**Who needs it**
- Integrators who build welding cells for small fabricators of frames, brackets and tubes.
- They want one six-axis MAG welding robot arm with wire feeder and torch fitted, which drops onto standard faces. The controller is supplied separately.

**Performance**
- Payload 6 kg at the tool flange, plus 10 kg of wire-feeding equipment carried on the arm.
- Reach 1,402 mm from the base axis to the wrist centre.
- Speed 210°/s on the three main axes, then 420, 420 and 620°/s at the wrist.
- Wrist load moments 11.8, 9.8 and 5.9 N·m on axes four, five and six.
- Repeatability ±0.1 mm.
- Bare-arm travel: base ±150°, wrist bend ±120°. State any limits with the welding set on.
- Welding at 350 A, 60 % duty, with no welding current through the arm.

**Size and mass**
- At most 170 kg with feeder and torch; lifted by a workshop hoist.
- Forearm no wider than 160 mm, to pass between clamps.

**Must fit**
- Floor plate: four 18 mm holes on a 300 mm square.
- Tool face: ISO 9409-1-40-4-M6.
- Supply: three-phase 200 V, 2,850 W of motors.

**Safety and environment**
- Every axis holds its position when power fails.
- Joint positions survive a four-week shutdown.
- If the base axis runs away, a mechanical stop ends the turn.
- Spatter and grinding dust all day; motor and encoder leads must be protected.

**Making it**
- 1,500 a year.
- The maker is a machine builder with its own machining shop. It can't bore accurately above 100 mm, and it can't grind gear teeth.

The designer's answer:

**What the reach and payload ask of the joints**

The shoulder stands 160 mm ahead of the base axis and 430 mm up. A 580 mm lower arm, a 125 mm rise at the elbow and a 650 mm forearm give 160 + 580 + √(125² + 650²) = 1,402 mm.

The arm stretched level is close to the worst static case. I estimate 16 kg for the lower arm, 19 for the elbow, 9 for the forearm and 3 for the wrist. With 6 kg of payload and 10 kg of feeding equipment, J2 carries (16×0.29 + 19×0.6 + 9×1.0 + 3×1.27 + 6×1.41 + 10×0.58) × 9.81 = about 420 N·m. With the forearm pitched some 30° down, the feeder leans forward too: J2 then carries about 435 N·m, and J3 about 120.

**No balancer, and one lower arm**

A spring or gas balancer would relieve J2. A 6 N·m motor behind 120:1 gives 6 × 120 × 0.8 = 576 N·m, which already exceeds 435, so the balancer is left out.

A two-sided lower arm would be stiffer. But the J2 motor ends 190 mm left of the midplane, and a second cheek outside it would make the arm more than 360 mm wide. A single arm on the right, carried by the reducer's own bearings, leaves the left free for the motors. The price is twist: 47 kg hang about 130 mm beside the arm's section, which is 60 N·m when the arm lies forward. A 9 mm wall therefore closes the cast channel, and the harness runs outside that wall under a flat cover.

**The base axis and its cables**

A hollow reducer would let the harness rise through the middle, with the motor beside it. A 130 mm motor clear of a 40 mm cable tube sits 85 mm off the axis. Its rounded corners then touch the turret's inner wall, at 160 mm. In the turret's side box there is more room, but there it would take the harness's place. So the motor stands on the axis, sunk in an iron well, and drives a 125:1 cycloidal reducer low in the base. The harness rolls in a loop round the reducer, in a smooth polypropylene trough.

**Stopping a runaway**

A 16 mm steel dog with 6 mm polyurethane pads hangs under the turret and meets a 24 mm pin in the base. Dog, pad and pin take up 8 + 6 + 12 = 26 mm at 177 mm radius, so contact comes about 8.4° short of a half turn, at 171.6°.

The drive's peak torque of 1,029 N·m presses with 5.8 kN. With a 78 mm lever over the socket, the pin sees 5,800 × 78 / 1,357 = 333 MPa. S355 bar of this thickness yields at 345 MPa, and three per cent in hand is too little where people rely on the stop. The pin is therefore of tempered 42CrMo4, which at 24 mm yields at about 750 MPa, more than twice the 333. In a runaway the pin bends, takes up the energy and is then renewed. How far it bends is still to be tested.

To fold, the pin needs at least 750 × 24³ / 6 / 78 = 22 kN, where S355 would give way at 10 kN. But such bar may be as strong as 1,200 MPa, and the pin then pushes with up to 1,200 × 24³ / 6 / 78 = 35 kN as it folds. Dog, aluminium turret and iron socket have to bear that push, and before release all three must be recalculated for it.

**Main drives**

- J1: 3.6 × 125 × 0.8 = 360 N·m, under the reducer's 412. It carries no gravity load, so this serves acceleration.
- J2: 576 N·m against 435; the reducer is rated 600.
- J3: the motor could give 202 N·m through 105:1, so the reducer's 167 N·m governs, against 120.

At 210°/s the motors turn at 4,375, 4,200 and 3,675 rpm. They are rated near 2,000 rpm and wound for 4,500, so these are speeds for short moves between seams.

Twelve M10 screws on an 86 mm circle hold the J2 carrier. The peak of 1,500 N·m asks for 1,500 / 0.043 / 12 = 2.9 kN of friction at each, or 19 kN of preload at a friction of 0.15. One diamond pin clocks each main joint beside its pilot.

**A wrist that stays narrow**

Putting the J5 motor on its own axis is simplest. But the motor body is 83 mm long and the gear 30 mm. That leaves 47 mm of the permitted 160 for the fork, the support bearing and the whole J6 drive. Both motors therefore lie across the forearm behind the wrist, with toothed belts under two side covers, and the forearm is 140 mm wide.

- J4: a hollow strain-wave gear, 75:1 with its belt. After seal drag, (0.64 × 1.5 − 0.56) × 50 × 0.84 = 16.8 N·m, against 11.8.
- J5: 0.32 × 1.5 × 51 × 0.7 = 17 N·m, also the gear's rating, against 9.8.
- J6: 0.32 × 50 × 0.7 = 11.2 N·m, against 5.9.

The wrist motors need at most 5,355 rpm of their 6,000.

J6 turns the corner through two mitre gears of 16 teeth, module 1.5. Since we can't grind flanks, the straight teeth are finish-milled in steel already tempered to 30 HRC. Rated load is 0.32 N·m / 10.2 mm = 31 N. At the motor's peak it is about three times that, and I estimate 700 MPa on the flanks, of the 760 that they endure. Eight per cent in hand is too little for an estimate: before release the flank pressure must be calculated with its load factors, and the motor's peak current cut if it comes out too high. Their wear is to be tested. Shims set the backlash to 0.1 mm.

**Torch and feeder**

The J4 sleeve has a 17.6 mm bore, which the wrist leads need. A torch cable with 50 mm² of copper, gas and wire liner has to go outside, in an arch from a feeder on the elbow. The bent torch neck brings the wire's end onto the J6 axis at 15 mm of stick-out, so J6 can turn the torch about the weld.

Welding at 350 A and 60 % duty heats like 350 × √0.6 = 271 A, and 50 mm² carries 285 A in free air. Phenolic laminate bushes, washers and a pad insulate feeder and torch from the arm, and the torch's locating dowels are ceramic.

**Castings, bar and sheet**

The base is sand-cast iron, as it doesn't have to be moved. Turret, lower arm, elbow, barrel, forearm and wrist are sand-cast A356, treated to T6. This suits 1,500 a year and hollow shapes, and asks for draft, cores that can be supported and 3 mm of stock on most machined faces. The forearm takes two like covers, 3,000 a year, so these are gravity die-cast.

Seats above 100 mm in the milled castings are finish-milled to a gauge. The fork's two seats are finished in one set-up, so that they line up.

Shafts, trunnion and tool flange are turned steel. Pulleys are turned aluminium with milled grooves. The flat covers, the feeder's plate and the cable guide are laser-cut sheet, bent where needed; the torch bracket is milled from plate. The trough and the cable sleeve are injection-moulded.

**Bought parts and wiring**

Motors with brakes and absolute encoders, reducers, belts, bearings, seals, feeder and torch are bought. Power and signals enter by two separate plugs at the rear and run side by side in the same clamps. Only fine wires and two thin screened pairs twist through J4. A lithium cell under a lid on the base keeps the encoders counting.

**Assembly and service**

The J1 reducer is screwed into the base, the harness is looped in the open drum, and the turret comes down over it. Lower arm, elbow, barrel and forearm follow. The wrist is built on the bench, slid into the fork, and its J5 shaft is pushed in afterwards.

The harness clamps on the covers are tightened while each cover is held off, and stay shut when it is removed later. The J1 motor lifts out through the opening under the turret's lid. J1 to J3 are filled with grease until it shows at the far port; the wrist gets a metered 30 cm³.

**Check against the brief**

- Reach: met, 1,402 mm. Payload and feeding equipment: met on joint torque, by the mass estimate above; strength and stiffness of the castings to be tested.
- Speeds: the motors' rpm are within their limits, for short moves only. Their torque there isn't shown: raising the stretched arm at 210°/s takes 435 × 3.67 / 0.8 = 2.0 kW from J2's 1.2 kW motor, so its torque curve at 4,200 rpm must be checked for that load. Wrist moments: met, at 16.8, 17 and 11.2 N·m.
- Repeatability: to be tested.
- Travel: met for the bare arm, ±170° and ±140° against ±150° and ±120°. With the welding set on, J5 is held to ±90° where J6 turns the torch less than 90° from the forearm's side. J2 goes back no further than 80° where J3 is raised more than 35°. How far J4 and J6 may turn before the torch cable pulls taut is still to be worked out.
- Welding current: within the ratings of torch and cable in free air; heating of the sleeved torch cable to be tested. Insulation: provided on every fixing of feeder and torch, to be tested.
- Mass: met, 152 kg estimated of the 170 allowed. Hoisting: three M12 threads take eye bolts, to be proof-tested. Forearm width: met, 140 mm.
- Floor and tool faces: met, with four 18 mm holes on a 300 mm square, and four M6 on a 40 mm circle with 50 and 25 mm pilots. Supply: met, 200 V and 2,850 W.
- Holding without power: a brake on all six axes, holding torque to be tested.
- Shutdown: six encoders at 30 µA take 0.12 Ah in four weeks; to be tested with the cell.
- Base stop: missed until dog, turret and socket are shown to bear the 35 kN with which the pin may push as it folds. The pin itself holds the drive's peak by calculation, at 333 of 750 MPa; its hold and the runaway are to be tested.
- Dust and spatter: the joints' motor and encoder leads run inside the arm or under covers except where they cross J2 and J3, and on the last stretch to the J2 and J3 motors; there they are sleeved. To be tested.
- Volume: the processes suit 1,500 a year. Own shop: no teeth are ground; whether milling keeps the seats above 100 mm in tolerance is to be measured on trial castings.

Weak spots remain. The polyurethane bumpers at J2 and J3 take a braked overrun, not the loaded arm at full speed. An arm that runs through them could strike someone, so before release J2 and J3 need stops that catch it with its full load at 210°/s. They may cost these joints some travel, and the aluminium castings that they strike must be proved strong enough for the blow. The model still has only the bumpers at J2 and J3. The harness has only about 20 mm to spare over those two joints, by estimate, so the first arm must be swung through their whole travel to see that neither bundle pulls taut.

design.py (build123d, millimetres) builds the pieces and their assembly, and ends with product, the parts list, where each made piece names the folder of its shop programs. Its other words: bodies: what moves as one, the first standing still; joins: how the copies of a body hold; joints: a tree, each at 0 in the pose drawn; couples: gears, screws, belts and cables; order: each copy with the way it comes from, and how far; show: about six seconds of the product at work; stands: false if it is held, hung or bolted down; mounted: what a wall, door or bench holds; yearly: how many are made in a year; spec: the ratings, loads, sizes and flows of such a product; drives: what moves each axis; tools: tool points with their payload; unit: two parts of one bought reducer or screw; harnesses: wires and cables with their ends, holds and runs, cut to length. Part 1 of 5:

FILE: design.py
"""Six-axis arc welding robot: 6 kg payload, 1402 mm reach, with wire feeder and MAG torch."""

import functools
import math
from bisect import bisect
from itertools import accumulate
from typing import NamedTuple

from build123d import *


# ---------------------------------------------------------------- holes, screws and sections
X, Y, Z = Vector(1, 0, 0), Vector(0, 1, 0), Vector(0, 0, 1)
PITCH = {3: 0.5, 4: 0.7, 5: 0.8, 6: 1, 8: 1.25, 10: 1.5, 12: 1.75}
CLEARANCE = {3: 3.4, 4: 4.5, 5: 5.5, 6: 6.6, 8: 9, 10: 11, 12: 13.5, 16: 18}
COUNTERBORE = {3: 6, 4: 8, 5: 10, 6: 11, 8: 15, 10: 18}
CAP_HEAD = {3: (5.5, 2.5), 4: (7, 3), 5: (8.5, 4), 6: (10, 5), 8: (13, 6), 10: (16, 8)}  # ISO 4762: head, key
BUTTON_HEAD = {3: (5.7, 2), 4: (7.6, 2.5), 6: (10.5, 4)}  # ISO 7380: head, key
HEX_HEAD = {12: (18, 7.5)}  # ISO 4017: across flats, height
SEMS = "Sems screw"  # ISO 10644: a cap screw whose washers are captive
WASHERS = {  # bore, outside, thickness
    "Washer M4": (4.3, 9, 0.8), "Washer M5": (5.3, 10, 1), "Washer M6": (6.4, 12, 1.6), "Washer M12": (13, 24, 2.5), "Spring washer M5": (5.3, 10, 0.5),
    "Wide washer M3": (3.2, 12, 1), "Thick washer M5": (5.3, 15, 2), "Wide washer M6": (6.4, 18, 1.6), "Hardened washer M10": (10.5, 20, 2), "Insulating washer": (6.5, 21, 3),
}
KEYS = {8: (2, 1), 11: (4, 1.8), 19: (6, 2.8), 22: (6, 2.8), 38: (4, 1.8)}  # DIN 6885 by shaft: width, depth in the hub; the hollow 38 has a small one
PIN_PLAY = 0.02  # of a dowel in the piece that slips onto it
STANDING = (Align.CENTER, Align.CENTER, Align.MIN)
DRAFT = 1.2  # degrees, on sand castings
STOCK = 3  # left on cast faces that are machined
BLEND = 8  # radius where two cast forms meet


class Cut(NamedTuple):
    """A machined feature. It goes in from its spots against `out`; a pass is the floor that a cutter leaves along them."""

    name: str
    kind: str  # drill, tap, ream, bore or pass
    spots: list
    out: Vector
    d: float
    depth: float
    lead: float = 0  # chamfer at the mouth of a seat
    cored: float = 0  # diameter that is open before the cut
    above: float = 0  # metal over the mouth
    fine: float = 0  # pitch of a thread that isn't coarse

    def pitch(self):
        return self.fine or PITCH[self.d]

    def moved(self, place):
        return self._replace(spots=[at(place, p) for p in self.spots], out=way(place, self.out))


class Bolts(NamedTuple):
    """Like screws, their heads or washers on `seats`, that pass through `grip` of metal into a thread."""

    name: str
    size: int
    length: int
    seats: list
    out: Vector
    grip: float
    sunk: float = 0
    head: str = "Cap screw"
    washers: tuple = ()

    def moved(self, place):
        return self._replace(seats=[at(place, p) for p in self.seats], out=way(place, self.out))

    def lift(self, count=None):
        return sum(WASHERS[washer][2] for washer in self.washers[:count])

    def stack(self):
        """Loose washers and screw, from the work outward: each piece with its places."""
        loose = () if self.head == SEMS else self.washers
        return [(piece, shifted(self.seats, self.out * self.lift(k))) for k, piece in enumerate([*loose, screw_name(self)])]

    def through(self):
        d = WASHERS[self.washers[0]][1] + 1 if self.washers else COUNTERBORE[self.size]
        sunk = [Cut(f"{self.name} counterbores", "bore", shifted(self.seats, self.out * self.sunk), self.out, d, self.sunk)] if self.sunk else []
        return sunk + [Cut(f"{self.name} holes", "drill", self.seats, self.out, CLEARANCE[self.size], self.grip + 0.5)]

    def tapped(self, wall=0):
        depth = max(self.length - self.lift() - self.grip, wall + 0.5) + 2 * PITCH[self.size]
        return [Cut(f"{self.name} threads", "tap", shifted(self.seats, self.out * -self.grip), self.out, self.size, depth)]


class Dowels(NamedTuple):
    """Like pins, pressed into the face at `spots`, that stand out across `gap` into the mating piece."""

    name: str
    d: int
    length: int
    spots: list
    out: Vector
    gap: float = 0
    kind: str = "Dowel"
    relief: Vector = None  # the way in which a diamond pin's head is relieved

    def moved(self, place):
        return self._replace(spots=[at(place, p) for p in self.spots], out=way(place, self.out), relief=self.relief and way(place, self.relief))

    def diamond(self):
        """Beside a close pilot a pin only clocks the joint: its head is relieved toward the axis."""
        return self._replace(kind="Diamond pin", relief=Vector(self.spots[0].X, self.spots[0].Y).normalized())

    def stack(self):
        return [(f"{self.kind} {self.d}x{self.length}", shifted(self.spots, self.out * (self.gap - self.length) / 2))]

    def pressed(self):
        return [Cut(f"{self.name} dowel holes", "ream", self.spots, self.out, self.d, (self.length - self.gap) / 2 + 0.5)]

    def slipped(self):
        return [cut._replace(spots=shifted(self.spots, self.out * self.gap), out=-self.out, d=self.d if self.relief else self.d + PIN_PLAY) for cut in self.pressed()]


def screw_name(bolts):
    return f"{bolts.head} M{bolts.size}x{bolts.length}"


def at(place, *point):
    return (place * Pos(Vector(*point))).position


def way(place, direction):
    return at(place, direction) - place.position


def frame(origin, z_dir, x_dir):
    return Location(Plane(origin, x_dir=x_dir, z_dir=z_dir))


def shifted(points, by):
    return [Vector(p) + by for p in points]


def polar(radius, degrees, z=0):
    return Vector(radius * math.cos(math.radians(degrees)), radius * math.sin(math.radians(degrees)), z)


def ring(circle, count, z, first=0):
    return [polar(circle / 2, first + 360 * k / count, z) for k in range(count)]


def grid(us, vs):
    return [(u, v) for u in us for v in vs]


def on_x(x, spots):
    return [Vector(x, y, z) for y, z in spots]


def on_y(y, spots):
    return [Vector(x, y, z) for x, z in spots]


def on_z(z, spots):
    return [Vector(x, y, z) for x, y in spots]


def moved(cuts, place):
    return [cut.moved(place) for cut in cuts]


def side(y):
    """The plane across a joint's axis at y, seen from the robot's right."""
    return Plane.XZ.offset(-y)


def outline(points, radius=0):
    """A polygon with round corners; a third number at a point is its own radius."""
    with BuildSketch() as sketch:
        area = sum(a[0] * b[1] - a[1] * b[0] for a, b in zip(points, points[1:] + points[:1]))
        Polygon(*[p[:2] for p in (points if area > 0 else points[::-1])], align=None)
        for u, v, r in ((*p, radius)[:3] for p in points):
            if r:
                fillet(sketch.vertices().sort_by_distance((u, v, 0))[0], r)
    return sketch.sketch


def oblong(u0, u1, v0, v1, radius=0):
    return outline([(u0, v0), (u1, v0), (u1, v1), (u0, v1)], radius)


def corners(profile):
    """The points (r, z) of a turned profile; a third number at a point is its chamfer."""
    points = []
    for before, p, after in zip(profile[-1:] + profile, profile, profile[1:] + profile[:1]):
        if len(p) == 2:
            points.append(p)
            continue
        for q in (before, after):
            share = p[2] / math.dist(p[:2], q[:2])
            points.append((p[0] + (q[0] - p[0]) * share, p[1] + (q[1] - p[1]) * share))
    return points


def turned(profile):
    """Half the section of a piece that is revolved about z."""
    return Plane.XZ * outline(corners(profile))


def tube(bore, outside, z0, z1, edge=0.3):
    return [(bore / 2, z0), (outside / 2, z0, edge), (outside / 2, z1, edge), (bore / 2, z1)]


def pilot(cut):
    """Diameter and full depth of the drill under a hole."""
    if cut.kind == "tap":
        return round(cut.d - cut.pitch() + 0.01, 1), cut.depth + 2 * cut.pitch()
    return (round(cut.d - 0.2, 1), cut.depth + 1) if cut.kind == "ream" else (cut.d, cut.depth)


def swept(cut):
    """The room that a machined feature takes out."""
    if cut.kind == "pass":
        floor = Plane(cut.spots[0], z_dir=cut.out)
        path = [floor.to_local_coords(p) for p in cut.spots]
        with BuildSketch() as track:
            for a, b in zip(path, path[1:]):
                with Locations(((a.X + b.X) / 2, (a.Y + b.Y) / 2)):
                    SlotCenterToCenter((b - a).length, cut.d, rotation=math.degrees(math.atan2(b.Y - a.Y, b.X - a.X)))
        return [Solid.extrude(floor * face, cut.out * cut.depth) for face in track.faces()]
    r = cut.d / 2
    profile = [(0, cut.above), (r + cut.lead, cut.above)]
    profile += [(r + cut.lead, 0)] * bool(cut.lead and cut.above) + [(r, -cut.lead)] * bool(cut.lead) + [(r, -cut.depth)]
    if cut.kind == "bore":
        profile.append((0, -cut.depth))
    else:
        d, depth = pilot(cut)
        profile += [(d / 2, -cut.depth), (d / 2, -depth)] * (d < cut.d) + [(0, -depth - d / 2 * math.tan(math.radians(20)))]
    tool = Solid.revolve(Face(Wire.make_polygon([(u, 0, v) for u, v in profile])), 360, Axis.Z)
    return [Plane(p, z_dir=cut.out) * tool for p in cut.spots]


def machine(cuts):
    """Takes holes, seats and faces out of the piece that is being built."""
    add([room for cut in cuts for room in swept(cut)], mode=Mode.SUBTRACT)


def keyway(shaft, z0, z1):
    """The groove in a hub, toward -x."""
    width, depth = KEYS[shaft]
    return extrude(Plane.XY.offset(z0) * oblong(-shaft / 2 - depth, 0, -width / 2, width / 2), z1 - z0, mode=Mode.PRIVATE)


def key_seat(shaft, z):
    width, depth = KEYS[shaft]
    return frame((width + 0.2 - depth - shaft / 2, 0, z), -X, Z)


def section(x, y0, y1, z0, z1, power, slope):
    """A cast link's outline at x, widest at the parting z = 0. power: 2 an ellipse, 6 nearly square."""
    y, half, edges = (y0 + y1) / 2, (y1 - y0) / 2, []
    for high in (z1, z0):
        lean = slope * abs(high)
        turns = [k * math.pi / 400 for k in range(401)]
        rise = [abs(math.sin(t)) ** (2 / power) if 0 < k < 400 else 0 for k, t in enumerate(turns)]
        fine = [Vector(x, y + (half - lean * r) * math.copysign(abs(math.cos(t)) ** (2 / power), math.cos(t)), high * r) for t, r in zip(turns, rise)]
        run = [0, *accumulate(math.hypot((b.Y - a.Y) / half, (b.Z - a.Z) / high) for a, b in zip(fine, fine[1:]))]
        spots = [(bisect(run, s := run[-1] * k / 16) - 1, s) for k in range(1, 16)]
        points = [fine[0], *(fine[i] + (fine[i + 1] - fine[i]) * ((s - run[i]) / (run[i + 1] - run[i])) for i, s in spots), fine[-1]]
        ways = [Vector(0, -lean, sign * high) * (run[-1] / 16) for sign in (1, -1)]
        edges.append(Edge.make_spline(points, ways, parameters=list(range(17)), scale=False))
    return Wire(edges)


def even(rows, count=24):
    """Rows at even steps, on curves that pass through the given ones and never overshoot them."""
    steps = [math.hypot(b[0] - a[0], max(abs(v - u) for u, v in zip(a[1:5], b[1:5]))) for a, b in zip(rows, rows[1:])]
    rates = [[(v - u) / h for u, v in zip(a, b)] for a, b, h in zip(rows, rows[1:], steps)]
    slopes = [rates[0], *([2 * p * q / (p + q) if p * q > 0 else 0 for p, q in zip(a, b)] for a, b in zip(rates, rates[1:])), rates[-1]]
    out = []
    for i in range(count):
        s, k = i * sum(steps) / (count - 1), 0
        while k < len(steps) - 1 and s > steps[k]:
            s, k = s - steps[k], k + 1
        t, h = s / steps[k], steps[k]
        out.append([(1 + 2 * t) * (1 - t) ** 2 * a + t * (1 - t) ** 2 * h * p + t * t * (3 - 2 * t) * b + t * t * (t - 1) * h * q for a, b, p, q in zip(rows[k], rows[k + 1], slopes[k], slopes[k + 1])])
    return out


def flowing(rows, plane, count=24):
    """A smooth solid along the plane's x through rows (x, y0, y1, z0, z1, power), parted in that plane."""
    return Solid.make_loft([plane * section(*row, math.tan(math.radians(2))) for row in even(rows, count)])


# ---------------------------------------------------------------- axes
SHOULDER_X, SHOULDER_Z = 160, 430
ARM_LENGTH, ELBOW_RISE, FOREARM_LENGTH, WRIST_LENGTH = 580, 125, 650, 100
POSE = {"J1": -35, "J2": 3.5, "J3": 18.8, "J4": -67, "J5": 57, "J6": -52}  # from arm upright, forearm level, wrist straight
# These are the bare arm's ranges. With the welding set on, the controller has two interference limits:
#   J5 stays within 90 each way where J6 turns the torch less than 90 from the forearm's side
#   J2 goes back no further than -80 where J3 is raised beyond -35, which keeps feeder and cable guide off base and turret
TRAVEL = {"J1": (-170, 170), "J2": (-90, 155), "J3": (-100, 80), "J4": (-180, 180), "J5": (-140, 140), "J6": (-360, 360)}
SHOULDER = Pos(SHOULDER_X, 0, SHOULDER_Z)
BASE = Pos(0, 0, 0)
TURRET = Rot(0, 0, POSE["J1"])
ARM = TURRET * SHOULDER * Rot(0, POSE["J2"], 0)
ELBOW = ARM * Pos(0, 0, ARM_LENGTH) * Rot(0, POSE["J3"], 0)
FOREARM = ELBOW * Pos(0, 0, ELBOW_RISE) * Rot(POSE["J4"], 0, 0)
FORK = Pos(FOREARM_LENGTH, 0, 0)
WRIST = FOREARM * FORK * Rot(0, POSE["J5"], 0)
FLANGE = WRIST * Pos(WRIST_LENGTH, 0, 0) * Rot(POSE["J6"], 0, 0)


# ---------------------------------------------------------------- motors: flange face at z = 0, shaft along +z
class Motor(NamedTuple):
    square: float
    spigot: float
    circle: float
    screw: int
    flange: float
    shaft: float
    shaft_length: float
    stator: float
    brake: float
    encoder: float
    cap: float
    end_screw: int = 0


J1_MOTOR = Motor(130, 110, 145, 8, 12, 22, 40, 80, 38, 30, 90, 6)
J2_MOTOR = J1_MOTOR._replace(stator=96, encoder=34, cap=124)
J3_MOTOR = Motor(100, 95, 115, 6, 10, 19, 35, 68, 30, 24, 76, 5)
WRIST_MOTOR = Motor(60, 50, 70, 4, 6, 8, 25, 42, 24, 17, 50)  # J5 and J6
J4_MOTOR = WRIST_MOTOR._replace(shaft=11, stator=56)  # twice the torque, for the drag of the hollow gear's seals
SMALL_MOTORS = (J4_MOTOR, WRIST_MOTOR)
FLAT = 0.5  # depth of the flats for the set screws, opposite the keys
FIT, WIDE_FIT = 0.04, 0.14  # what comes off the diameter of a spigot: H7/g6, and H8/e8 between castings
# Seats over 100 are beyond the boring head: they are finish-milled twice round, to a gauge
BOND = 0.03  # play of the gear shafts' bearing rings, which are set in retaining compound
EDGE_BREAK = 0.3  # on the open edges of the castings' milled faces, which are drawn sharp
DIAMOND_LAND, DIAMOND_WAIST = 0.2, 0.7  # width of a diamond pin's two lands, and across its relief, in diameters
DIAMOND_PRESS = 0.02  # interference of its p6 shank in the reamed hole
UNIT_GAP = 0.05  # between the turning parts of a bought unit


# ---------------------------------------------------------------- cycloidal reducers of J1 and J2: carrier on the turret, case on the base or the lower arm
class Reducer(NamedTuple):
    flange: float
    spigot: float
    carrier: float
    circle: float
    face: float  # z of the carrier's face
    ratio: int


# Outer sizes and ratings are those of RV-42N and RV-60N; their bolt patterns are drawn as even circles
J1_REDUCER = Reducer(159, 136, 118, 147.5, 0, 125)
J2_REDUCER = Reducer(183, 160, 140, 171, -4, 120)
BIG_FLANGE_FROM, BIG_SEAT, BIG_CASE_END, BIG_LENGTH = 24, 45, 56, 65
BIG_MOTOR_Z, BIG_WEB = -48, 28
BIG_SEAL, BIG_SEAL_Z = (35, 52, 7), -25  # the far grease way opens between seal and carrier
BIG_FACE_RING, J3_FACE_RING, RING_RECESS = 54, 40, 1.5  # O-rings on the carriers' faces keep the grease from the bolt holes
BIG_GEAR = (24, -40, -2, 58)  # toothed diameter, hub from, hub to, end
HARD_WASHER = {"head": SEMS, "washers": ("Hardened washer M10",)}
J1_CASE_BOLTS = Bolts("J1 case", 6, 35, ring(J1_REDUCER.circle, 16, BIG_FLANGE_FROM, 11.25), -Z, BIG_SEAT - BIG_FLANGE_FROM)
J2_CASE_BOLTS = J1_CASE_BOLTS._replace(name="J2 case", seats=ring(J2_REDUCER.circle, 16, BIG_FLANGE_FROM, 11.25))
J1_CARRIER_BOLTS = Bolts("reducer carrier", 10, 45, ring(86, 9, -BIG_WEB), -Z, BIG_WEB, **HARD_WASHER)
J2_CARRIER_BOLTS = Bolts("reducer carrier", 10, 45, ring(86, 12, -BIG_WEB), -Z, BIG_WEB + J2_REDUCER.face, **HARD_WASHER)
J1_DOWEL = Dowels("J1 carrier", 8, 20, [polar(48, 180, J1_REDUCER.face)], Z).diamond()
J2_DOWEL = Dowels("J2 carrier", 8, 20, [polar(60, 195, J2_REDUCER.face)], Z).diamond()
BIG_MOTOR_BOLTS = Bolts("motor", 8, 25, ring(J2_MOTOR.circle, 4, BIG_MOTOR_Z - J2_MOTOR.flange, 45), -Z, J2_MOTOR.flange)
BIG_GEAR_BOLT = Bolts("input gear", 6, 80, [Z * BIG_GEAR[3]], Z, 66)
J1_UNIT = frame((0, 0, 84), -Z, X)
J2_UNIT = frame((0, -26, 0), -Y, X)

# ---------------------------------------------------------------- cycloidal reducer of J3: back of the case at z = 0
J3_RATIO = 105
J3_FLANGE, J3_SPIGOT, J3_CARRIER = 145, 123, 105
J3_SEAT, J3_FLANGE_TO, J3_LENGTH = 26, 46, 66
J3_MOTOR_Z = -28
J3_SEAL, J3_OUTPUT_SEAL, J3_CASE_END = (30, 45, 7), (J3_CARRIER, 117, 6), 59
J3_GEAR = (20, -22, 12, 26)
J3_CASE_BOLTS = Bolts("J3 case", 6, 30, ring(134, 16, J3_FLANGE_TO, 11.25), Z, J3_FLANGE_TO - J3_SEAT)
J3_CARRIER_BOLTS = Bolts("J3 carrier", 10, 30, [polar(35, group + step, J3_LENGTH + 12) for group in (55, 235) for step in (-38, 0, 38)], Z, 12, 12, **HARD_WASHER)
J3_DOWEL = Dowels("J3 carrier", 8, 20, [polar(40, 145, J3_LENGTH)], -Z).diamond()
J3_MOTOR_BOLTS = Bolts("J3 motor", 6, 20, ring(J3_MOTOR.circle, 4, J3_MOTOR_Z - J3_MOTOR.flange, 45), -Z, J3_MOTOR.flange)
J3_GEAR_BOLT = Bolts("input gear", 5, 30, [Z * J3_GEAR[3]], Z, 19)
J3_UNIT = frame((0, 4, 0), -Y, -Z)
J3_MOTOR_AT = J3_UNIT * Pos(0, 0, J3_MOTOR_Z)
ORING_CORD, ORING_FROM_SEAT = 2, 5
THIN_CORD, THIN_RECESS = 1.5, 1.15  # the O-rings of the wrist

# ---------------------------------------------------------------- small fittings
BUMPER_D, BUMPER_HEIGHT, LOW_BUMPER_HEIGHT, BUMPER_STUD = 30, 25, 15, 10
PLUG, SMALL_PLUG, PLUG_PITCH, PLUG_LENGTH = 10, 8, 1, 8  # DIN 906: they wedge by their 1:16 taper, which is drawn parallel
PLUG_COLLAR, PLUG_WASHER, PLUG_SPOT_FACE = (14, 3), 1, (18, 2)  # DIN 908 M10x1 on a DIN 7603 washer, where a port has a flat to seat on
GREASE_WAY, LONG_WAY = 5, 6.5  # the taper plugs and the input gears' screws are set in sealant
MARK_LENGTH, MARK_WIDTH, MARK_THICK, MARK_LINE = 24, 9, 1.5, (0.2, 0.3)
MARK_BOLTS = Bolts("zero mark", 3, 6, on_z(MARK_THICK, [(-7.5, 0), (7.5, 0)]), Z, MARK_THICK, head="Button screw")
COVER_THICK = 2  # covers and lids are bedded in liquid gasket
CLAMP_THICK, CLAMP_LEG, CLAMP_CROWN, CUSHION = 12, 10, 6, 3  # a rubber pad keeps the harness off the covers
ARM_SADDLE, BASE_SADDLE = (21, 12), (36, 20)  # width and height inside the clamps: two sleeved bundles side by side
LINER_BORES, LINER_LANE, LINER_CORNER, LINER_LIP, LINER_SLIT = (14, 12.2), 8, 3, 2, 1  # a slit rubber block lines each large clamp all round
NOTCH = (44, 50, 12)  # where the harness leaves a housing
NOTCH_SEAL_FROM, NOTCH_SEAL_THICK, BUNDLE_D = 17, 5, 11  # sponge that closes the notch round both bundles
LANE = (ARM_SADDLE[0] - ARM_SADDLE[1] + CUSHION) / 2, (ARM_SADDLE[1] + CUSHION) / 2
GROMMET_HOLE, GROMMET_BORE, GROMMET_LANE = 35, 10.5, 6  # the hole passes a motor's plug; the grommet has a way for each bundle


SADDLE_TOP = BASE_SADDLE[1] + CLAMP_CROWN
SADDLE_BOLTS = Bolts("clamp", 4, 35, on_z(SADDLE_TOP, [(s * (BASE_SADDLE[0] + CLAMP_LEG) / 2, 0) for s in (-1, 1)]), Z, SADDLE_TOP)


def saddle_threads(place, wall):
    """The threads under a clamp, tapped through the wall from its far side."""
    return moved([cut._replace(spots=shifted(cut.spots, Z * -wall), out=-Z) for cut in SADDLE_BOLTS.tapped(wall)], place)


def clamp_bolts(width, wall, length=12):
    """Screws through a wall into the legs of a clamp that stands on z = 0 over a bundle along y."""
    return Bolts("clamp", 4, length, on_z(-wall, [(s * (width + CLAMP_LEG) / 2, 0) for s in (-1, 1)]), -Z, wall)


def mark_seat(place, flank=0):
    """A flat for a zero mark, cut by the end of a cutter or, from +y or -y, by its flank."""
    ends = [X * -MARK_LENGTH / 2, X * MARK_LENGTH / 2]
    flat = Cut("zero mark flat", "pass", shifted(ends, Vector(0, -5 * flank, 5)), Y * flank, 10, 14) if flank else Cut("zero mark flat", "pass", ends, Z, 10, 6)
    return moved([flat, *MARK_BOLTS.tapped()], place)


BUMPER_THREAD = Cut("bumper thread", "tap", [Vector()], Z, 8, BUMPER_STUD + 3)


def bumper_seat(place):
    return moved([Cut("bumper seat", "bore", [Z * 6], Z, BUMPER_D + 2, 6), BUMPER_THREAD], place)


def grease_port(places, length, plug=PLUG, bore=8.5, above=0):
    spots, out = [p.position for p in places], way(places[0], Z)
    return [Cut("grease way", "drill", spots, out, bore, length, above=above), Cut("grease plug thread", "tap", spots, out, plug, PLUG_LENGTH + 3, above=above, fine=PLUG_PITCH)]


def collar_port(places, length, rough=PLUG_SPOT_FACE[1] + 1):
    out = way(places[0], Z)
    return [Cut("plug spot face", "bore", [p.position + out * rough for p in places], out, PLUG_SPOT_FACE[0], rough), *grease_port(places, length)]


def ring_recess(bore, z):
    """The room for a thin O-ring in the face at z."""
    return Cut("O-ring recess", "bore", [Z * z], Z, bore + 4, THIN_RECESS, cored=bore - 8)


def tooling_holes(y, spots):
    """Two holes in a machined side face, which set the casting on the fixture's pins when it is turned over."""
    return Cut("tooling holes", "ream", on_y(y, spots), Y * math.copysign(1, y), 5, 6)


def slanted_port(angle, radius, z, slant):
    """The mouth of a way that runs in toward a reducer's axis, and on toward its carrier."""
    return Rot(0, 0, angle) * Pos(radius, 0, z) * Rot(0, 90 + slant, 0)


# ---------------------------------------------------------------- base
DRUM_R, DRUM_INSIDE_R, DRUM_LIP_R, BASE_HEIGHT, BASE_FLOOR = 167, 153, 148, 164, 16
FOOT_SQUARE, FOOT_R, FOOT_HEIGHT = 300, 32, 28
BOX_X, BOX_HALF, BOX_HEIGHT, BOX_WALL = -275, 117, 150, 11
REAR_WINDOW = (-88, 88, 20, 130)  # clears the tips of the sockets' screws
BATTERY_WINDOW = (-256, -204, -68, 68)
BATTERY_LID, BATTERY_LID_Z = (-270, -194, -86, 86), 162
GREASE_RIB_HALF, GREASE_Z = 14, 21  # grease goes in under the reducer, and leaves over it through the motor well
LOOP_R, LOOP_ANGLE = 116.5, 160  # the harness rolls in a loop round the reducer
TROUGH_R, TROUGH_TOP, TROUGH_WALL = (92, 147), (92, 158), 2.5  # inner and outer wall of the smooth trough that guides the loop
TROUGH_GAP, TROUGH_GAP_TOP = (LOOP_ANGLE - 7, 281), 104  # it is open from the floor clamp to the grease rib, where the harness comes in
TROUGH_ROUND, SCREW_WELL = 20, (4.2, 4.6)  # its round floor leaves no corner for a bundle to wedge in; the screws' heads lie in wells below it
TROUGH_BOLTS = Bolts("loop trough", 4, 10, [polar(101, a, BASE_FLOOR + TROUGH_WALL) for a in (-70, 35, 140)], Z, TROUGH_WALL, head="Button screw")
DOG_X, DOG_HALF, DOG_DROP, STOP_PAD = (170, 186), 8, 14, 6  # its back passes over the cast blend between drum and box
STOP_X, STOP_PIN_D, STOP_PIN_FOOT, STOP_SOCKET_TOP = -177, 24, 24, 80
STOP_POCKET, STOP_CORNER = [(13, 42, 115), (12.5, 28, STOP_SOCKET_TOP)], 10  # room for the pin to bend: half width, half length and floor of each step
STOP_COLUMN_HALF, STOP_COLUMN = 26, [(30, 0), (30, 66), (50, 110), (50, BOX_HEIGHT)]  # it ties the pin's socket to the box's floor and roof
STOP_SCREW = (8, 12)
STOP_SCREW_AT = frame((STOP_X - STOP_PIN_D / 2 - STOP_SCREW[1], 0, 56), -X, Y)
STOP_SEAL_AT = Pos(STOP_X, 0, BOX_HEIGHT - NOTCH_SEAL_THICK)  # sponge keeps spatter out of the pocket
DUST_SEAL = (300, 316, 3)  # bore, outside, depth of its rebate: a lip on the drum wipes the turret's deck
PLATE_SIZE, PLATE_THICK = (218, 136), 4
ANCHORS = on_z(FOOT_HEIGHT, grid(*[(-FOOT_SQUARE / 2, FOOT_SQUARE / 2)] * 2))
PLATE_AT = frame((BOX_X, 0, BOX_HEIGHT / 2), -X, -Y)
PLATE_BOLTS = Bolts("connector plate", 5, 12, on_z(PLATE_THICK, grid((-100, 100), (-58, 0, 58))), Z, PLATE_THICK)
SOCKET_SPOTS = [(45, 0), (-45, 0)]  # power, signals
SOCKET_CUTOUT, SOCKET_FLANGE, SOCKET_HEIGHT, HOOD = (35, 86), (43, 115), 26, (43, 93, 52)  # size 16B industrial connector
HOOD_GLAND, INSERT_BACK = 20, 12
SOCKET_BOLTS = Bolts("socket", 4, 8, on_z(4, grid((-16, 16), (-51.5, 51.5))), Z, 4)
SOCKETS = [Pos(u, v, PLATE_THICK) for u, v in SOCKET_SPOTS]
EARTH_BOSS, EARTH_BOSS_TOP = (-244, -228, -28, 28), 46  # supply earth, the lower arm's bond and the screens each have a screw
RING_TERMINAL = 1
EARTH_BOLTS = Bolts("earth", 5, 10, on_x(EARTH_BOSS[0] - RING_TERMINAL, grid((-18, 0, 18), [EARTH_BOSS_TOP - 8])), -X, RING_TERMINAL, head=SEMS, washers=("Washer M5", "Spring washer M5"))
BATTERY_LID_BOLTS = Bolts("battery lid", 4, 10, on_z(COVER_THICK, grid((-262, -202), (-78, 78))), Z, COVER_THICK, head="Button screw")
BATTERY_LID_AT = Pos(0, 0, BATTERY_LID_Z)
CELL_D, CELL_LENGTH = 20, 52
CELL_CLAMP, CELL_SADDLE = frame((-230, -38, 0), -Z, X), (26, CELL_D + CUSHION - 0.6)  # presses the cell onto a pad under the lid
STANDOFF_D, STANDOFF_LENGTH = 4.2, 8
BOARD_SIZE, BOARD_THICK, BOARD_HOLES = (44, 50), 1.6, grid((-17.5, 17.5), (-20.5, 20.5))
BOARD_AT = frame((-230, 38, COVER_THICK - STANDOFF_LENGTH), -Z, X)
BOARD_BOLTS = Bolts("board", 3, 6, on_z(BOARD_THICK, BOARD_HOLES), Z, BOARD_THICK, head="Button screw")
FLOOR_PAD = BASE_FLOOR + 4
FLOOR_CLAMP = frame(polar(LOOP_R, LOOP_ANGLE, FLOOR_PAD), Z, polar(1, LOOP_ANGLE))  # a driver reaches it past the trough's rim
BASE_PLUG = frame((0, 0.5 - DRUM_R, GREASE_Z), -Y, X)
BASE_MARK = frame((0, 163, 157), Y, X)
NAMEPLATE = (108, 56, 1)
NAMEPLATE_AT = Pos(-216, -BOX_HALF, -STOCK) * Rot(90 - DRAFT, 0, 0) * Pos(0, 94, 0)
BASE_SEAT_Z = at(J1_UNIT, 0, 0, BIG_SEAT).Z
BASE_CUTS = [
    Cut("mounting face", "pass", on_z(0, [(x, y) for k, y in enumerate(range(-160, 161, 64)) for x in (190, -290)[:: 1 - 2 * (k % 2)]]), -Z, 80, 7),
    Cut("connector face", "pass", on_x(BOX_X, [(-125, 5), (125, 5), (125, 70), (-125, 70), (-125, 130), (125, 130)]), -X, 80, 7),
    Cut("lid face", "pass", on_z(BATTERY_LID_Z, [(-250, -100), (-250, 100), (-210, 100), (-210, -100)]), Z, 80, 4),
    Cut("reducer face", "bore", [Z * (BASE_SEAT_Z + 4)], Z, 182, 4, cored=124),
    Cut("reducer seat", "bore", [Z * BASE_SEAT_Z], Z, J1_REDUCER.spigot, 23, lead=1),
    Cut("anchor spot faces", "bore", shifted(ANCHORS, Z * 4), Z, 36, 4),
    Cut("anchor holes", "drill", ANCHORS, Z, CLEARANCE[16], FOOT_HEIGHT + 0.5),
    Cut("dust seal rebate", "bore", [Z * BASE_HEIGHT], Z, *DUST_SEAL[1:], cored=2 * DRUM_LIP_R),
    *J1_CASE_BOLTS.moved(J1_UNIT).tapped(),
    *EARTH_BOLTS.tapped(),
    *saddle_threads(FLOOR_CLAMP, FLOOR_PAD),
    *TROUGH_BOLTS.tapped(),
    *(Cut("stop pocket", "pass", on_z(floor, [(STOP_X + u * (half - STOP_CORNER), v * (reach - STOP_CORNER)) for u, v in ((1, -1), (1, 1), (-1, 1), (-1, -1), (1, -1))]), Z, 2 * STOP_CORNER, top - floor)
      for (half, reach, floor), top in zip(STOP_POCKET, (BOX_HEIGHT + BLEND, STOP_POCKET[0][2]))),
    Cut("stop pin socket", "drill", [Vector(STOP_X, 0, STOP_SOCKET_TOP)], Z, STOP_PIN_D + 0.2, STOP_SOCKET_TOP - STOP_PIN_FOOT),
    Cut("stop pin thread", "tap", [Vector(STOP_X - STOP_COLUMN_HALF, 0, STOP_SCREW_AT.position.Z)], -X, STOP_SCREW[0], STOP_COLUMN_HALF - STOP_PIN_D / 2 + 4),
    *PLATE_BOLTS.moved(PLATE_AT).tapped(),
    *BATTERY_LID_BOLTS.moved(BATTERY_LID_AT).tapped(),
    *grease_port([BASE_PLUG], 102),
    *mark_seat(BASE_MARK, -1),
]

# ---------------------------------------------------------------- turret
RIM_R, DECK_Z, DECK_TOP, RIM_TOP = 190, 166, 182, 192
TUB_R, TUB_TOP, TUB_WALL = 172, 291, 12
WELL_SPIGOT, WELL_FLANGE = 196, 230
WELL_Z = J1_UNIT.position.Z - DECK_Z
WELL_BOLTS = Bolts("well flange", 8, 25, ring(213, 12, WELL_Z + 12), Z, 12)
WELL = [(J1_REDUCER.carrier / 2, 6, 1), (70, 6, 1), (70, -14), (97, -22), (97, WELL_Z + 12), (WELL_FLANGE / 2, WELL_Z + 12, 1), (WELL_FLANGE / 2, WELL_Z, 1), ((WELL_SPIGOT - WIDE_FIT) / 2, WELL_Z),
        ((WELL_SPIGOT - WIDE_FIT) / 2, WELL_Z - 6, 1), (88, WELL_Z - 6, 1), (88, BIG_MOTOR_Z), (J1_MOTOR.spigot / 2, BIG_MOTOR_Z, 1), (J1_MOTOR.spigot / 2, -BIG_WEB), (21, -BIG_WEB, 1),
        (21, BIG_SEAL_Z), (BIG_SEAL[1] / 2, BIG_SEAL_Z), (BIG_SEAL[1] / 2, -RING_RECESS, 0.5),
        (BIG_FACE_RING / 2 + ORING_CORD, -RING_RECESS), (BIG_FACE_RING / 2 + ORING_CORD, 0), (J1_REDUCER.carrier / 2, 0)]
WELL_PLUG, WELL_OUTLET = slanted_port(100, 95.5, -31, 13.5), frame(polar(77, 100, BIG_MOTOR_Z), -Z, X)  # two drillings that meet
TUBE_D, TUBE_FITTING = 8, (14, 16, 8)  # diameter, height, thread
WELL_CUTS = [*WELL_BOLTS.through(), *J1_CARRIER_BOLTS.through(), *BIG_MOTOR_BOLTS.tapped(), *J1_DOWEL.pressed(),
             *grease_port([WELL_OUTLET], 22), *grease_port([WELL_PLUG], 73, PLUG, LONG_WAY, 3)]
SIDE_BOX_Y = -182
SIDE_BOX = [(-160, 177), (98, 177), (148, 216), (148, 285), (-160, 285)]
SIDE_BOX_INSIDE = [(-150, 187), (94, 187), (138, 221), (138, 275), (-150, 275)]
SIDE_COVER_AT = Location(side(SIDE_BOX_Y))
SIDE_COVER_BOLTS = Bolts("side cover", 5, 12, on_z(COVER_THICK, [(-150, 275), (-150, 187), (-20, 276), (-20, 186), (93, 187), (138, 275)]), Z, COVER_THICK)
UNION_SPOT, UNION_THREAD, UNION_FLATS, UNION_HEAD, UNION_BACK, UNION_NUT = (-30, 248), 16, 22, 12, 18, 6  # where the spent grease of J1 comes out
TURRET_HARNESS_X = 98
TURRET_CLAMP = frame((TURRET_HARNESS_X, 258, 0), -Z, X)
CHEEK_R, CHEEK_Y, CHEEK_EDGE = 105, (-53, 25), 14
# z, x from, x to, y from, y to, fullness
NECK_ROWS = [(186, 82, 182, -58, 96, 3.2), (250, 82, 182, -57, 112, 2.6), (288, 82, 184, -55, 112, 2.6), (322, 82, 202, -52, 76, 3), (356, 83, 226, -50, 40, 3.6), (400, 84, 240, -47, 16, 4)]
NECK_INSIDE = [(262, 95, 156, -42, 60, 2.6), (290, 95, 168, -42, 72, 2.6), (324, 97, 184, -38, 50, 3)]
LID_R, LID_FRONT, LID_RIGHT, LID_Z, LID_THICK, LID_LAND = 166, 75, -88, 294, 5, 18
DOME_X, DOME_R, DOME_TOP_R, DOME_HEIGHT = -14, 76, 52, 12
LID_FRONT_LAND = 8  # narrow, so that the J1 motor lifts out
LID_AT = Pos(0, 0, LID_Z)
LID_BOLTS = Bolts("lid", 5, 12, [*(polar(LID_R - 9, a, LID_THICK - 1) for a in (72, 108, 144, 180)), *on_z(LID_THICK - 1, [(-128, LID_RIGHT + 9), (36, LID_RIGHT + 9)])], Z, LID_THICK - 1, 2)
LID_GROMMET = (10, 118)
TIE_POST, TIE_POST_D, TIE_POST_TOP = (0, 118), 10, 266
DECK_SLOT = (132, 158, 48, 34)  # radius, from, degrees, width: the harness rises through it
DECK_CLAMP = Rot(0, 0, 226) * Pos(127, 0, DECK_TOP)
HANGER_ANGLE = 140
HANGER_AT = frame(polar(130, HANGER_ANGLE, DECK_Z), -Z, -polar(1, HANGER_ANGLE))  # under the deck: the upper end of the harness's loop is tied to it
HANGER_BACK, HANGER_REACH, HANGER_DROP, HANGER_HALF, HANGER_BAR = 7, 10, 40, 20, 16
HANGER_BOLTS = Bolts("loop hanger", 4, 10, on_z(COVER_THICK, [(0, -12), (0, 12)]), Z, COVER_THICK)
DOG_FOOT, DOG_SUNK, DOG_CORNER = (160, DOG_X[1], -33, 33), 12, 10  # let into the deck, whose pocket takes the blow
DOG_AT = Pos(0, 0, DECK_Z)
DOG_BOLTS = Bolts("stop dog", 8, 25, on_z(8, grid([172], (-22, 22))), -Z, DOG_SUNK - 8, 8)
DOG_POCKET = [(x + DOG_CORNER * u, y + DOG_CORNER * v) for x, u in zip(DOG_FOOT[:2], (1, -1)) for y, v in list(zip(DOG_FOOT[2:], (1, -1)))[::u]]
# Three threads for M12 eye bolts lift the robot, folded to J2 -40 and J3 80. Hexagon screws blank the two on the tub.
EYE_X, EYE_Y, EYE_COLLAR, EYE_SHANK, EYE_BOSS_Z = -76, 126, 30, 21, 248
LID_EYE = Bolts("lifting eye", 12, 20, [Vector(EYE_X, EYE_Y, LID_THICK - 1)], Z, LID_THICK - 1, head="Hex screw", washers=("Washer M12",))
ROOF_EYE = LID_EYE._replace(seats=[Vector(EYE_X, -EYE_Y, 286)], grip=0)
CHEEK_EYE = LID_EYE._replace(seats=[Vector(SHOULDER_X, 6, SHOULDER_Z + CHEEK_R - 2)], grip=0)
SIDE_PAD, SIDE_PAD_Y = (-58, -24, 186, 258), 176  # for a bracket of the user's, on the tub's left
CHEEK_PLUG = slanted_port(105, 103, -39.5, 20)  # J2's grease goes in at the lower arm and leaves here


def eye_seat(eye):
    return Cut("lifting eye seat", "bore", shifted(eye.seats, Z * 4), Z, EYE_COLLAR, 4)


TURRET_BUMPERS = [frame((-136, -118, 285), Z, X), frame((152, -118, 256), X, Y)]
TURRET_MARKS = [frame((0, RIM_R - 1, 173), Y, X), frame((SHOULDER_X + CHEEK_R - 2, -44, SHOULDER_Z), X, Z)]
CHEEK_UNIT = SHOULDER * J2_UNIT
TURRET_CUTS = [
    Cut("deck", "bore", [Z * (DECK_Z - 7)], -Z, 2 * RIM_R + 6, 7, cored=180),
    Cut("well seat", "bore", [Z * DECK_Z], -Z, WELL_SPIGOT, DECK_TOP - DECK_Z + 1, lead=1, cored=186),
    Cut("side cover face", "pass", on_y(SIDE_BOX_Y, [(-170, 262), (160, 262), (160, 215), (-170, 215)]), -Y, 80, 9),
    *moved([
        Cut("case room", "bore", [Z * 28], Z, J2_REDUCER.flange + 3, 10, cored=176),
        Cut("carrier face", "bore", [Z * (J2_REDUCER.face + 10)], Z, J2_REDUCER.carrier + 20, 4, cored=30),
        Cut("carrier seat", "bore", [Z * (J2_REDUCER.face + 6)], Z, J2_REDUCER.carrier, 6, lead=1, cored=30),
        Cut("datum bore", "bore", [Z * J2_REDUCER.face], Z, 42, BIG_WEB, cored=30),
        Cut("O-ring recess", "bore", [Z * J2_REDUCER.face], Z, BIG_FACE_RING + 2 * ORING_CORD, RING_RECESS, cored=42),
        Cut("seal seat", "bore", [Z * (J2_REDUCER.face - RING_RECESS)], Z, BIG_SEAL[1], J2_REDUCER.face - RING_RECESS - BIG_SEAL_Z, lead=0.5, cored=42),
        Cut("motor face", "bore", [Z * (BIG_MOTOR_Z - 4)], -Z, 188, 4, cored=98, above=38),
        Cut("motor seat", "bore", [Z * BIG_MOTOR_Z], -Z, J2_MOTOR.spigot, -BIG_MOTOR_Z - BIG_WEB, lead=1, cored=30),
        *J2_CARRIER_BOLTS.through(), *J2_DOWEL.pressed(), *BIG_MOTOR_BOLTS.tapped(), *grease_port([CHEEK_PLUG], 84, PLUG, LONG_WAY, 2)], CHEEK_UNIT),
    *WELL_BOLTS.moved(J1_UNIT).tapped(DECK_TOP - DECK_Z),
    *SIDE_COVER_BOLTS.moved(SIDE_COVER_AT).tapped(),
    Cut("side pad", "pass", on_y(SIDE_PAD_Y, [(x, RIM_TOP + 46) for x in (SIDE_PAD[0] - 40, SIDE_PAD[1] + 2)]), Y, 80, STOCK),
    Cut("side pad threads", "tap", on_y(SIDE_PAD_Y, grid([sum(SIDE_PAD[:2]) / 2], (212, 246))), Y, 8, 12),
    tooling_holes(SIDE_BOX_Y, [(-155, 245), (143, 245)]),
    *LID_BOLTS.moved(LID_AT).tapped(),
    Cut("stop dog pocket", "pass", on_z(DECK_Z + DOG_SUNK, DOG_POCKET + DOG_POCKET[:1]), -Z, 2 * DOG_CORNER, DOG_SUNK + 7),
    *DOG_BOLTS.moved(DOG_AT).tapped(),
    eye_seat(ROOF_EYE), eye_seat(CHEEK_EYE), *(cut for eye in (LID_EYE.moved(LID_AT), ROOF_EYE, CHEEK_EYE) for cut in eye.tapped(EYE_SHANK)),
    *HANGER_BOLTS.moved(HANGER_AT).tapped(),
    *saddle_threads(DECK_CLAMP, DECK_TOP - DECK_Z),
    *(cut for place in TURRET_BUMPERS for cut in bumper_seat(place)),
    *(cut for place in TURRET_MARKS for cut in mark_seat(place)),
]

# ---------------------------------------------------------------- lower arm: a box under its cover, open to the right at both ends
ARM_PARTING, ARM_LAND, ARM_FLOOR, ARM_TOP_FLOOR = -100, -168, -106, -84
ARM_HUB_R, ARM_HUB_Y, ARM_BOSS_R, ARM_BOSS_Y = 93, at(J2_UNIT, 0, 0, BIG_SEAT).Y, 72, -58
# z, x from, x to, y from, y to, fullness
ARM_ROWS = [(-40, -66, 62, -104, -82, 5), (0, -84, 81, -120, -76, 5), (40, -94, 85, -140, -70, 5), (90, -98, 68, -165, -74, 5), (130, -98, 51, -177, -84, 6), (170, -98, 42, -180, -90, 6),
            (300, -98, 37, -180, -91, 6), (420, -98, 37, -180, -89, 6), (455, -97, 38, -175, -82, 6), (495, -91, 45, -153, -68, 6), (540, -79, 60, -126, -62, 6), (580, -67, 66, -112, -62, 6),
            (610, -58, 58, -106, -63, 6), (630, -40, 40, -101.5, -66, 5)]
ARM_POCKET = [(-72, -50, 10), (68, -50, 10), (72, 40, 60), (12, 150, 120), (12, 460, 150), (60, 570, 50), (44, 634, 40), (-42, 634, 40), (-84, 462, 150), (-84, 40, 150)]
ARM_RAMP = (450, 528)
ARM_TIE, ARM_TIE_Y = (132, 436), (-146, -137)  # the wall that closes the channel against twist; the harness runs outside it
ARM_EARTH = EARTH_BOLTS._replace(seats=[Vector(-68, ARM_TIE_Y[0] - 3 - RING_TERMINAL, 260)], out=-Y)  # on a cast pad
ARM_COVER = [(-91, 114), (15, 138), (15, 430), (-91, 455)]
ARM_COVER_AT = Location(side(ARM_LAND))
ARM_COVER_BOLTS = Bolts("arm cover", 5, 12, on_z(COVER_THICK, [(-82, 127), (6, 146), (-82, 333), (6, 333), (-82, 443), (6, 421)]), Z, COVER_THICK)
ARM_CLAMPS = [frame((-36, z, 0), -Z, X) for z in (163, 386)]
ARM_BUMPER = frame((42, -86, 470), X, Y)
ARM_BACK_BUMPER = frame((-87, -86, 490), -X, Y)  # meets the elbow at 103 degrees up
ARM_PLUGS = [frame((x, ARM_FLOOR + PLUG_SPOT_FACE[1], z), -Y, X) for x, z in ((0, 36), (46, -22))]
ARM_BLEED = Bolts("air bleed", 5, 10, [ARM_PLUGS[0].position + X * 20], -Y, 0)  # lets the air out as J2 is filled; set in sealant
ARM_TOP_PLUG = frame((0, ARM_TOP_FLOOR + PLUG_SPOT_FACE[1], ARM_LENGTH), -Y, X)
ARM_MARKS = [frame((ARM_HUB_R - 2, ARM_HUB_Y - 7, 0), X, Z), frame((2 - ARM_BOSS_R, -65, ARM_LENGTH), -X, -Z)]
ARM_TOP_UNIT = Pos(0, 0, ARM_LENGTH) * J3_UNIT
ARM_CUTS = [
    Cut("cover land", "pass", on_y(ARM_LAND, [(-70, 90), (-70, 480), (5, 480), (5, 90)]), -Y, 80, 4),
    Cut("J2 hub face", "bore", [Y * (ARM_HUB_Y + 4)], Y, 2 * ARM_HUB_R + 4, 4, cored=148),
    Cut("J2 seat", "bore", [Y * ARM_HUB_Y], Y, J2_REDUCER.spigot, 23, lead=1),
    Cut("J3 hub face", "bore", [Vector(0, ARM_BOSS_Y + 4, ARM_LENGTH)], Y, 2 * ARM_BOSS_R + 4, 4),
    Cut("J3 seat", "bore", [Vector(0, ARM_BOSS_Y, ARM_LENGTH)], Y, J3_CARRIER, 4, lead=1),
    Cut("O-ring recess", "bore", [at(ARM_TOP_UNIT, 0, 0, J3_LENGTH)], Y, J3_FACE_RING + 2 * ORING_CORD, RING_RECESS),
    *J2_CASE_BOLTS.moved(J2_UNIT).tapped(),
    *moved([*J3_CARRIER_BOLTS.through(), *J3_DOWEL.pressed()], ARM_TOP_UNIT),
    Cut("earth spot face", "bore", shifted(ARM_EARTH.seats, Y * (RING_TERMINAL - 4)), -Y, 22, 4), *ARM_EARTH.tapped(),
    *ARM_COVER_BOLTS.moved(ARM_COVER_AT).tapped(),
    *collar_port(ARM_PLUGS, 13), *collar_port([ARM_TOP_PLUG], 22),
    Cut("bleed spot face", "bore", shifted(ARM_BLEED.seats, Y * -STOCK), -Y, COUNTERBORE[ARM_BLEED.size], STOCK), *ARM_BLEED.tapped(10),
    *(cut for place in (ARM_BUMPER, ARM_BACK_BUMPER) for cut in moved([Cut("bumper seat", "pass", [Vector(-17, v, 10) for v in (-17, 17)], X, 20, 36), BUMPER_THREAD], place)),
    *(cut for place in ARM_MARKS for cut in mark_seat(place, -1)),
]

# ---------------------------------------------------------------- belts: 3 mm pitch, round teeth
BELT_PITCH, BELT_WIDTH, BELT_BACK, PITCH_LINE = 3, 6, 1.2, 0.38
PULLEY_TEETH_WIDE, PULLEY_RIM, PULLEY_RIM_HEIGHT, GROOVE_D, GROOVE_DEPTH = 6.5, 1, 2, 2, 1.25
SMALL_PULLEY, MIDDLE_PULLEY, LARGE_PULLEY = 24, 36, 54

J4_CENTRES, J5_CENTRES, J6_CENTRES = 73, 178.4, 276  # belts of 282, 447 and 624
WAVE_RATIO = 50

# ---------------------------------------------------------------- elbow housing and J4
ELBOW_FRONT, ELBOW_RIGHT, ELBOW_LEFT, ELBOW_PAD_Z = 168, -147, 66, 186
ELBOW_SIDE = [(-62, 178), (-62, 124), (18, 75), (100, 53), (151, 57), (151, 180)]
ELBOW_SHOULDER = [(-64, 181), (-64, 123), (17, 73.5), (100, 51), (169, 55), (169, 190)]
ELBOW_SHOULDER_Y = -88
ELBOW_MIDDLE = [(-66, 183), (-66, 121.5), (16, 71.5), (100, 49), (171, 53), (171, 192)]
ELBOW_LEFT_SIDE = [(-62, 180), (-62, 124), (18, 80), (100, 78), (160, 82), (160, 178)]
ELBOW_INSIDE = [(-53, 170), (-53, 129), (22, 82), (101, 62), (142, 65), (142, 170)]
ELBOW_WEB = [(56, -58), (148, 60), (148, 110), (-58, 128), (-79, 8)]
ELBOW_DRUM_R, ELBOW_DRUM_Y, NOSE_R = 84, (-56, 35), 73
ELBOW_COVER_AT = Location(side(ELBOW_RIGHT))
ELBOW_COVER_BOLTS = Bolts("elbow cover", 5, 12, on_z(COVER_THICK, [(-51, 167), (-50, 131), (140, 169), (141, 67)]), Z, COVER_THICK)
ELBOW_HARNESS_SLANT = 20
ELBOW_CLAMP = Pos(42, 94, 0) * Rot(0, 0, -ELBOW_HARNESS_SLANT) * Rot(180, 0, 0)
ROOF_CLAMP = frame((-6, -36, ELBOW_INSIDE[0][1]), -Z, X)  # screwed from above, under the feeder's seat
ROOF_CLAMP_BOLTS = clamp_bolts(ARM_SADDLE[0], ELBOW_PAD_Z - ROOF_CLAMP.position.Z - 5, 20)._replace(sunk=5)
HATCH_AT = frame((0, ELBOW_LEFT, 143), Y, -X)
HATCH, HATCH_WINDOW = (92, 54), (64, 36)
HATCH_BOLTS = Bolts("hatch", 4, 10, on_z(COVER_THICK, grid((-39, 39), (-16, 16))), Z, COVER_THICK, head="Button screw")
J4_UNIT = frame((ELBOW_FRONT, 0, 0), X, Y)  # hollow strain-wave gear, size 25: its flange on z = 0
J4_SEAT = Pos(0, 0, ELBOW_RISE) * J4_UNIT
J4_FLANGE, J4_SPIGOT, J4_OUTPUT, J4_FLANGE_THICK, J4_LENGTH, J4_SHAFT, J4_HOLLOW, J4_TAIL = 110, 85, 90, 22, 46, 38, 29, -44
J4_CASE_BOLTS = Bolts("J4 gear", 4, 30, ring(102, 12, J4_FLANGE_THICK, 15), Z, J4_FLANGE_THICK)
J4_PULLEY_Z = -41
J4_MOTOR_AT = frame((113, -J4_CENTRES, ELBOW_RISE), X, -Y)
# The motor's bracket slides on two pads, one each side of the belt, and is locked from outside through the front wall
BRACKET_THICK, BRACKET_HALF, BRACKET_PAD_Y, BRACKET_PAD_GAP = 12, 36, (-106, -66), 21.5
BRACKET_WALL = ELBOW_FRONT - J4_MOTOR_AT.position.X
BRACKET_BOLTS = Bolts("motor bracket", 5, 55, on_z(BRACKET_WALL, grid([8], (-30, 30))), Z, BRACKET_WALL - BRACKET_THICK, head=SEMS, washers=("Thick washer M5",))
J4_MOTOR_BOLTS = Bolts("J4 motor", 4, 16, ring(J4_MOTOR.circle, 4, -J4_MOTOR.flange, 45), -Z, J4_MOTOR.flange)
TENSION = 3  # travel of the motors that tensions the belts
ELBOW_MARK = frame((ELBOW_FRONT, -76, ELBOW_RISE), X, Z)
DRUM_MARK = frame((2.5 - ELBOW_DRUM_R, -48, 0), -X, -Z)
ELBOW_PLUG = frame((0, 12, 2 - ELBOW_DRUM_R), -Z, X)
BARREL_D, BARREL_FROM, BARREL_TO, BARREL_WEB, BARREL_SEAT = 136, 2, 94, 10, 100
SLEEVE_D, SLEEVE_BORE, SLEEVE_FLANGE, TONGUE = 27.8, 17.6, 50, 75  # the harness is tied to a half-round tongue
BARREL = [(60, BARREL_FROM, 0.5), (BARREL_D / 2, BARREL_FROM, 1), (BARREL_D / 2, BARREL_TO, 0.5), (BARREL_SEAT / 2, BARREL_TO, 1), (BARREL_SEAT / 2, J4_LENGTH + BARREL_WEB), (14, J4_LENGTH + BARREL_WEB, 0.5),
          (14, J4_LENGTH, 0.5), (J4_OUTPUT / 2, J4_LENGTH), (J4_OUTPUT / 2, J4_LENGTH - 4, 1), (60, J4_LENGTH - 4)]
BARREL_BOLTS = Bolts("J4 output", 4, 20, ring(77, 16, J4_LENGTH + BARREL_WEB), Z, BARREL_WEB, head=SEMS, washers=("Washer M4",))
BARREL_MARK = frame((1.5 - BARREL_D / 2, 0, 10), -X, Y)
SLEEVE_TOP = J4_LENGTH + BARREL_WEB + 3
SLEEVE = [(SLEEVE_BORE / 2, J4_TAIL - 6), (SLEEVE_D / 2 - 1, J4_TAIL - 6, 0.5), (SLEEVE_D / 2, SLEEVE_TOP - 3), (SLEEVE_FLANGE / 2, SLEEVE_TOP - 3), (SLEEVE_FLANGE / 2, SLEEVE_TOP, 0.5),
          (SLEEVE_D / 2, SLEEVE_TOP), (SLEEVE_D / 2 - 0.8, SLEEVE_TOP + TONGUE, 0.5), (SLEEVE_BORE / 2 + 1.7, SLEEVE_TOP + TONGUE)]
SLEEVE_BOLTS = Bolts("sleeve", 3, 8, ring(40, 3, SLEEVE_TOP), Z, 3)

# ---------------------------------------------------------------- forearm
FOREARM_FROM, FOREARM_FLANGE = ELBOW_FRONT + BARREL_TO, 14
FOREARM_HALF, FOREARM_WIDTH, BAY_FLOOR, FORK_GAP, CROTCH = 54, 140, 40, 45, 582
# x, half height, half width, fullness
FOREARM_ROWS = [(270, 53, 53, 2), (296, 51, 53, 2.5), (330, 49, 59, 5.5), (380, 48, 60, 7), (560, 48, 60, 7), (650, 48, 60, 7), (668, 45, 60, 7), (684, 34, 60, 7), (694, 19, 60, 7), (698, 7, 59, 7)]
FOREARM_BOLTS = Bolts("forearm flange", 5, 20, ring(121, 6, BARREL_TO + 10), Z, 10)
FOREARM_DOWEL = Dowels("forearm flange", 6, 12, [polar(59, 30, BARREL_TO)], Z)
FOREARM_SEATS = Cut("screw seats", "bore", ring(146, 6, BARREL_TO + 16), Z, 35, 6).moved(J4_UNIT)  # scallops in place of counterbores
BAY, BAY_HALF = (327, 556), 34
SCOOP_R, SCOOP_SLANT = 48, 28
SCOOPS = [Pos(CROTCH, 0, 0) * Rot(turn, 0, 0) * Rot(0, SCOOP_SLANT, 0) for turn in (0, 180)]
DRAIN_PLUG = SCOOPS[1] * Pos(-36, 0, 0)
DRAIN_THREAD = Cut("drain plug thread", "tap", [Vector()], Z, SMALL_PLUG, PLUG_LENGTH + 2, above=0.5, fine=PLUG_PITCH).moved(DRAIN_PLUG)
MOTOR_PLATE = (90, 60, 4)
J5_MOTOR_AT = frame((FOREARM_LENGTH - J5_CENTRES, BAY_FLOOR, 0), Y, X)
J6_MOTOR_AT = frame((FOREARM_LENGTH - J6_CENTRES, -BAY_FLOOR, 0), -Y, X)
WRIST_MOTOR_BOLTS = Bolts("motor", 4, 10, J4_MOTOR_BOLTS.seats, -Z, WRIST_MOTOR.flange)
MOTOR_PLATE_BOLTS = Bolts("motor plate", 4, 12, on_z(MOTOR_PLATE[2], grid((-38.5, 38.5), (-23, 23))), Z, MOTOR_PLATE[2], head=SEMS, washers=("Washer M4",))
PULLEY_Y = 58.5
SHELL_FROM, SHELL_R, SHELL_TOP_R, SHELL_SKIRT, SHELL_WALL = -328, 43, 31, 5.5, 3
SHELL_HEIGHT = FOREARM_WIDTH / 2 - FOREARM_HALF
SHELLS = [FORK * frame((0, s * FOREARM_HALF, 0), Y * s, X) for s in (1, -1)]
SHELL_BOLTS = Bolts("forearm cover", 4, 16, on_z(7, grid((-250, -120), (-37, 37))), Z, 7, 9)
# The J5 gear is a CSD-20-50-2UH, with its case in the wrist and its output flange on the fork; z from the wrist centre
J5_UNIT = frame((0, 0, 0), Y, X)
J5_BODY, J5_PILOT, J5_OUTPUT, J5_BORE, J5_PITCH_CIRCLE, J5_GENERATOR_BORE = 70, 58, 45, 18, 50.8, 20
J5_FACE, J5_LENGTH, J5_CASE_THICK, J5_CUP = FORK_GAP - 0.5, 29.7, 18.8, 11.5
J5_BACK = J5_FACE - J5_LENGTH
J5_GENERATOR_Z, J5_RING = (J5_BACK + 0.3, J5_BACK + 5.5), 54
J5_CASE_HOLES = Bolts("J5 gear", 3, 25, ring(64, 12, J5_BACK + J5_CASE_THICK), Z, J5_CASE_THICK)
J5_CASE_BOLTS = J5_CASE_HOLES._replace(seats=J5_CASE_HOLES.seats[1:])  # the twelfth would run into the J6 bearing cartridge
J5_HUB_D, J5_HUB_FLANGE, J5_HUB_SEAT = 22, 46, FOREARM_HALF - 2
J5_OUTPUT_BOLTS = Bolts("J5 output", 6, 16, ring(34, 8, FOREARM_HALF, 22.5), Z, FOREARM_HALF - J5_FACE, head="Button screw")
CROSS = frame((0, 0, 0), -Y, X)  # the J6 cross shaft and its trunnion: z from the wrist centre
FORK_BEARING, FORK_BEARING_Z = (30, 47, 9), FORK_GAP + 1  # 6906: it slides on the trunnion, as the J5 gear locates the wrist
TRUNNION_SHOULDER = FORK_BEARING_Z - 1  # stands back, so that the bearing floats both ways
RETAINER_D, RETAINER_FLANGE, RETAINER_TO = 53, 70, FOREARM_HALF + 3  # two screws jack it out with its bearing
RETAINER = [(21, FORK_GAP), ((RETAINER_D - FIT) / 2, FORK_GAP, 0.5), ((RETAINER_D - FIT) / 2, FOREARM_HALF), (RETAINER_FLANGE / 2, FOREARM_HALF, 0.3), (RETAINER_FLANGE / 2, RETAINER_TO, 0.3),
            (FORK_BEARING[1] / 2 - 0.01, RETAINER_TO, 0.5), (FORK_BEARING[1] / 2 - 0.01, FORK_BEARING_Z), (21, FORK_BEARING_Z)]
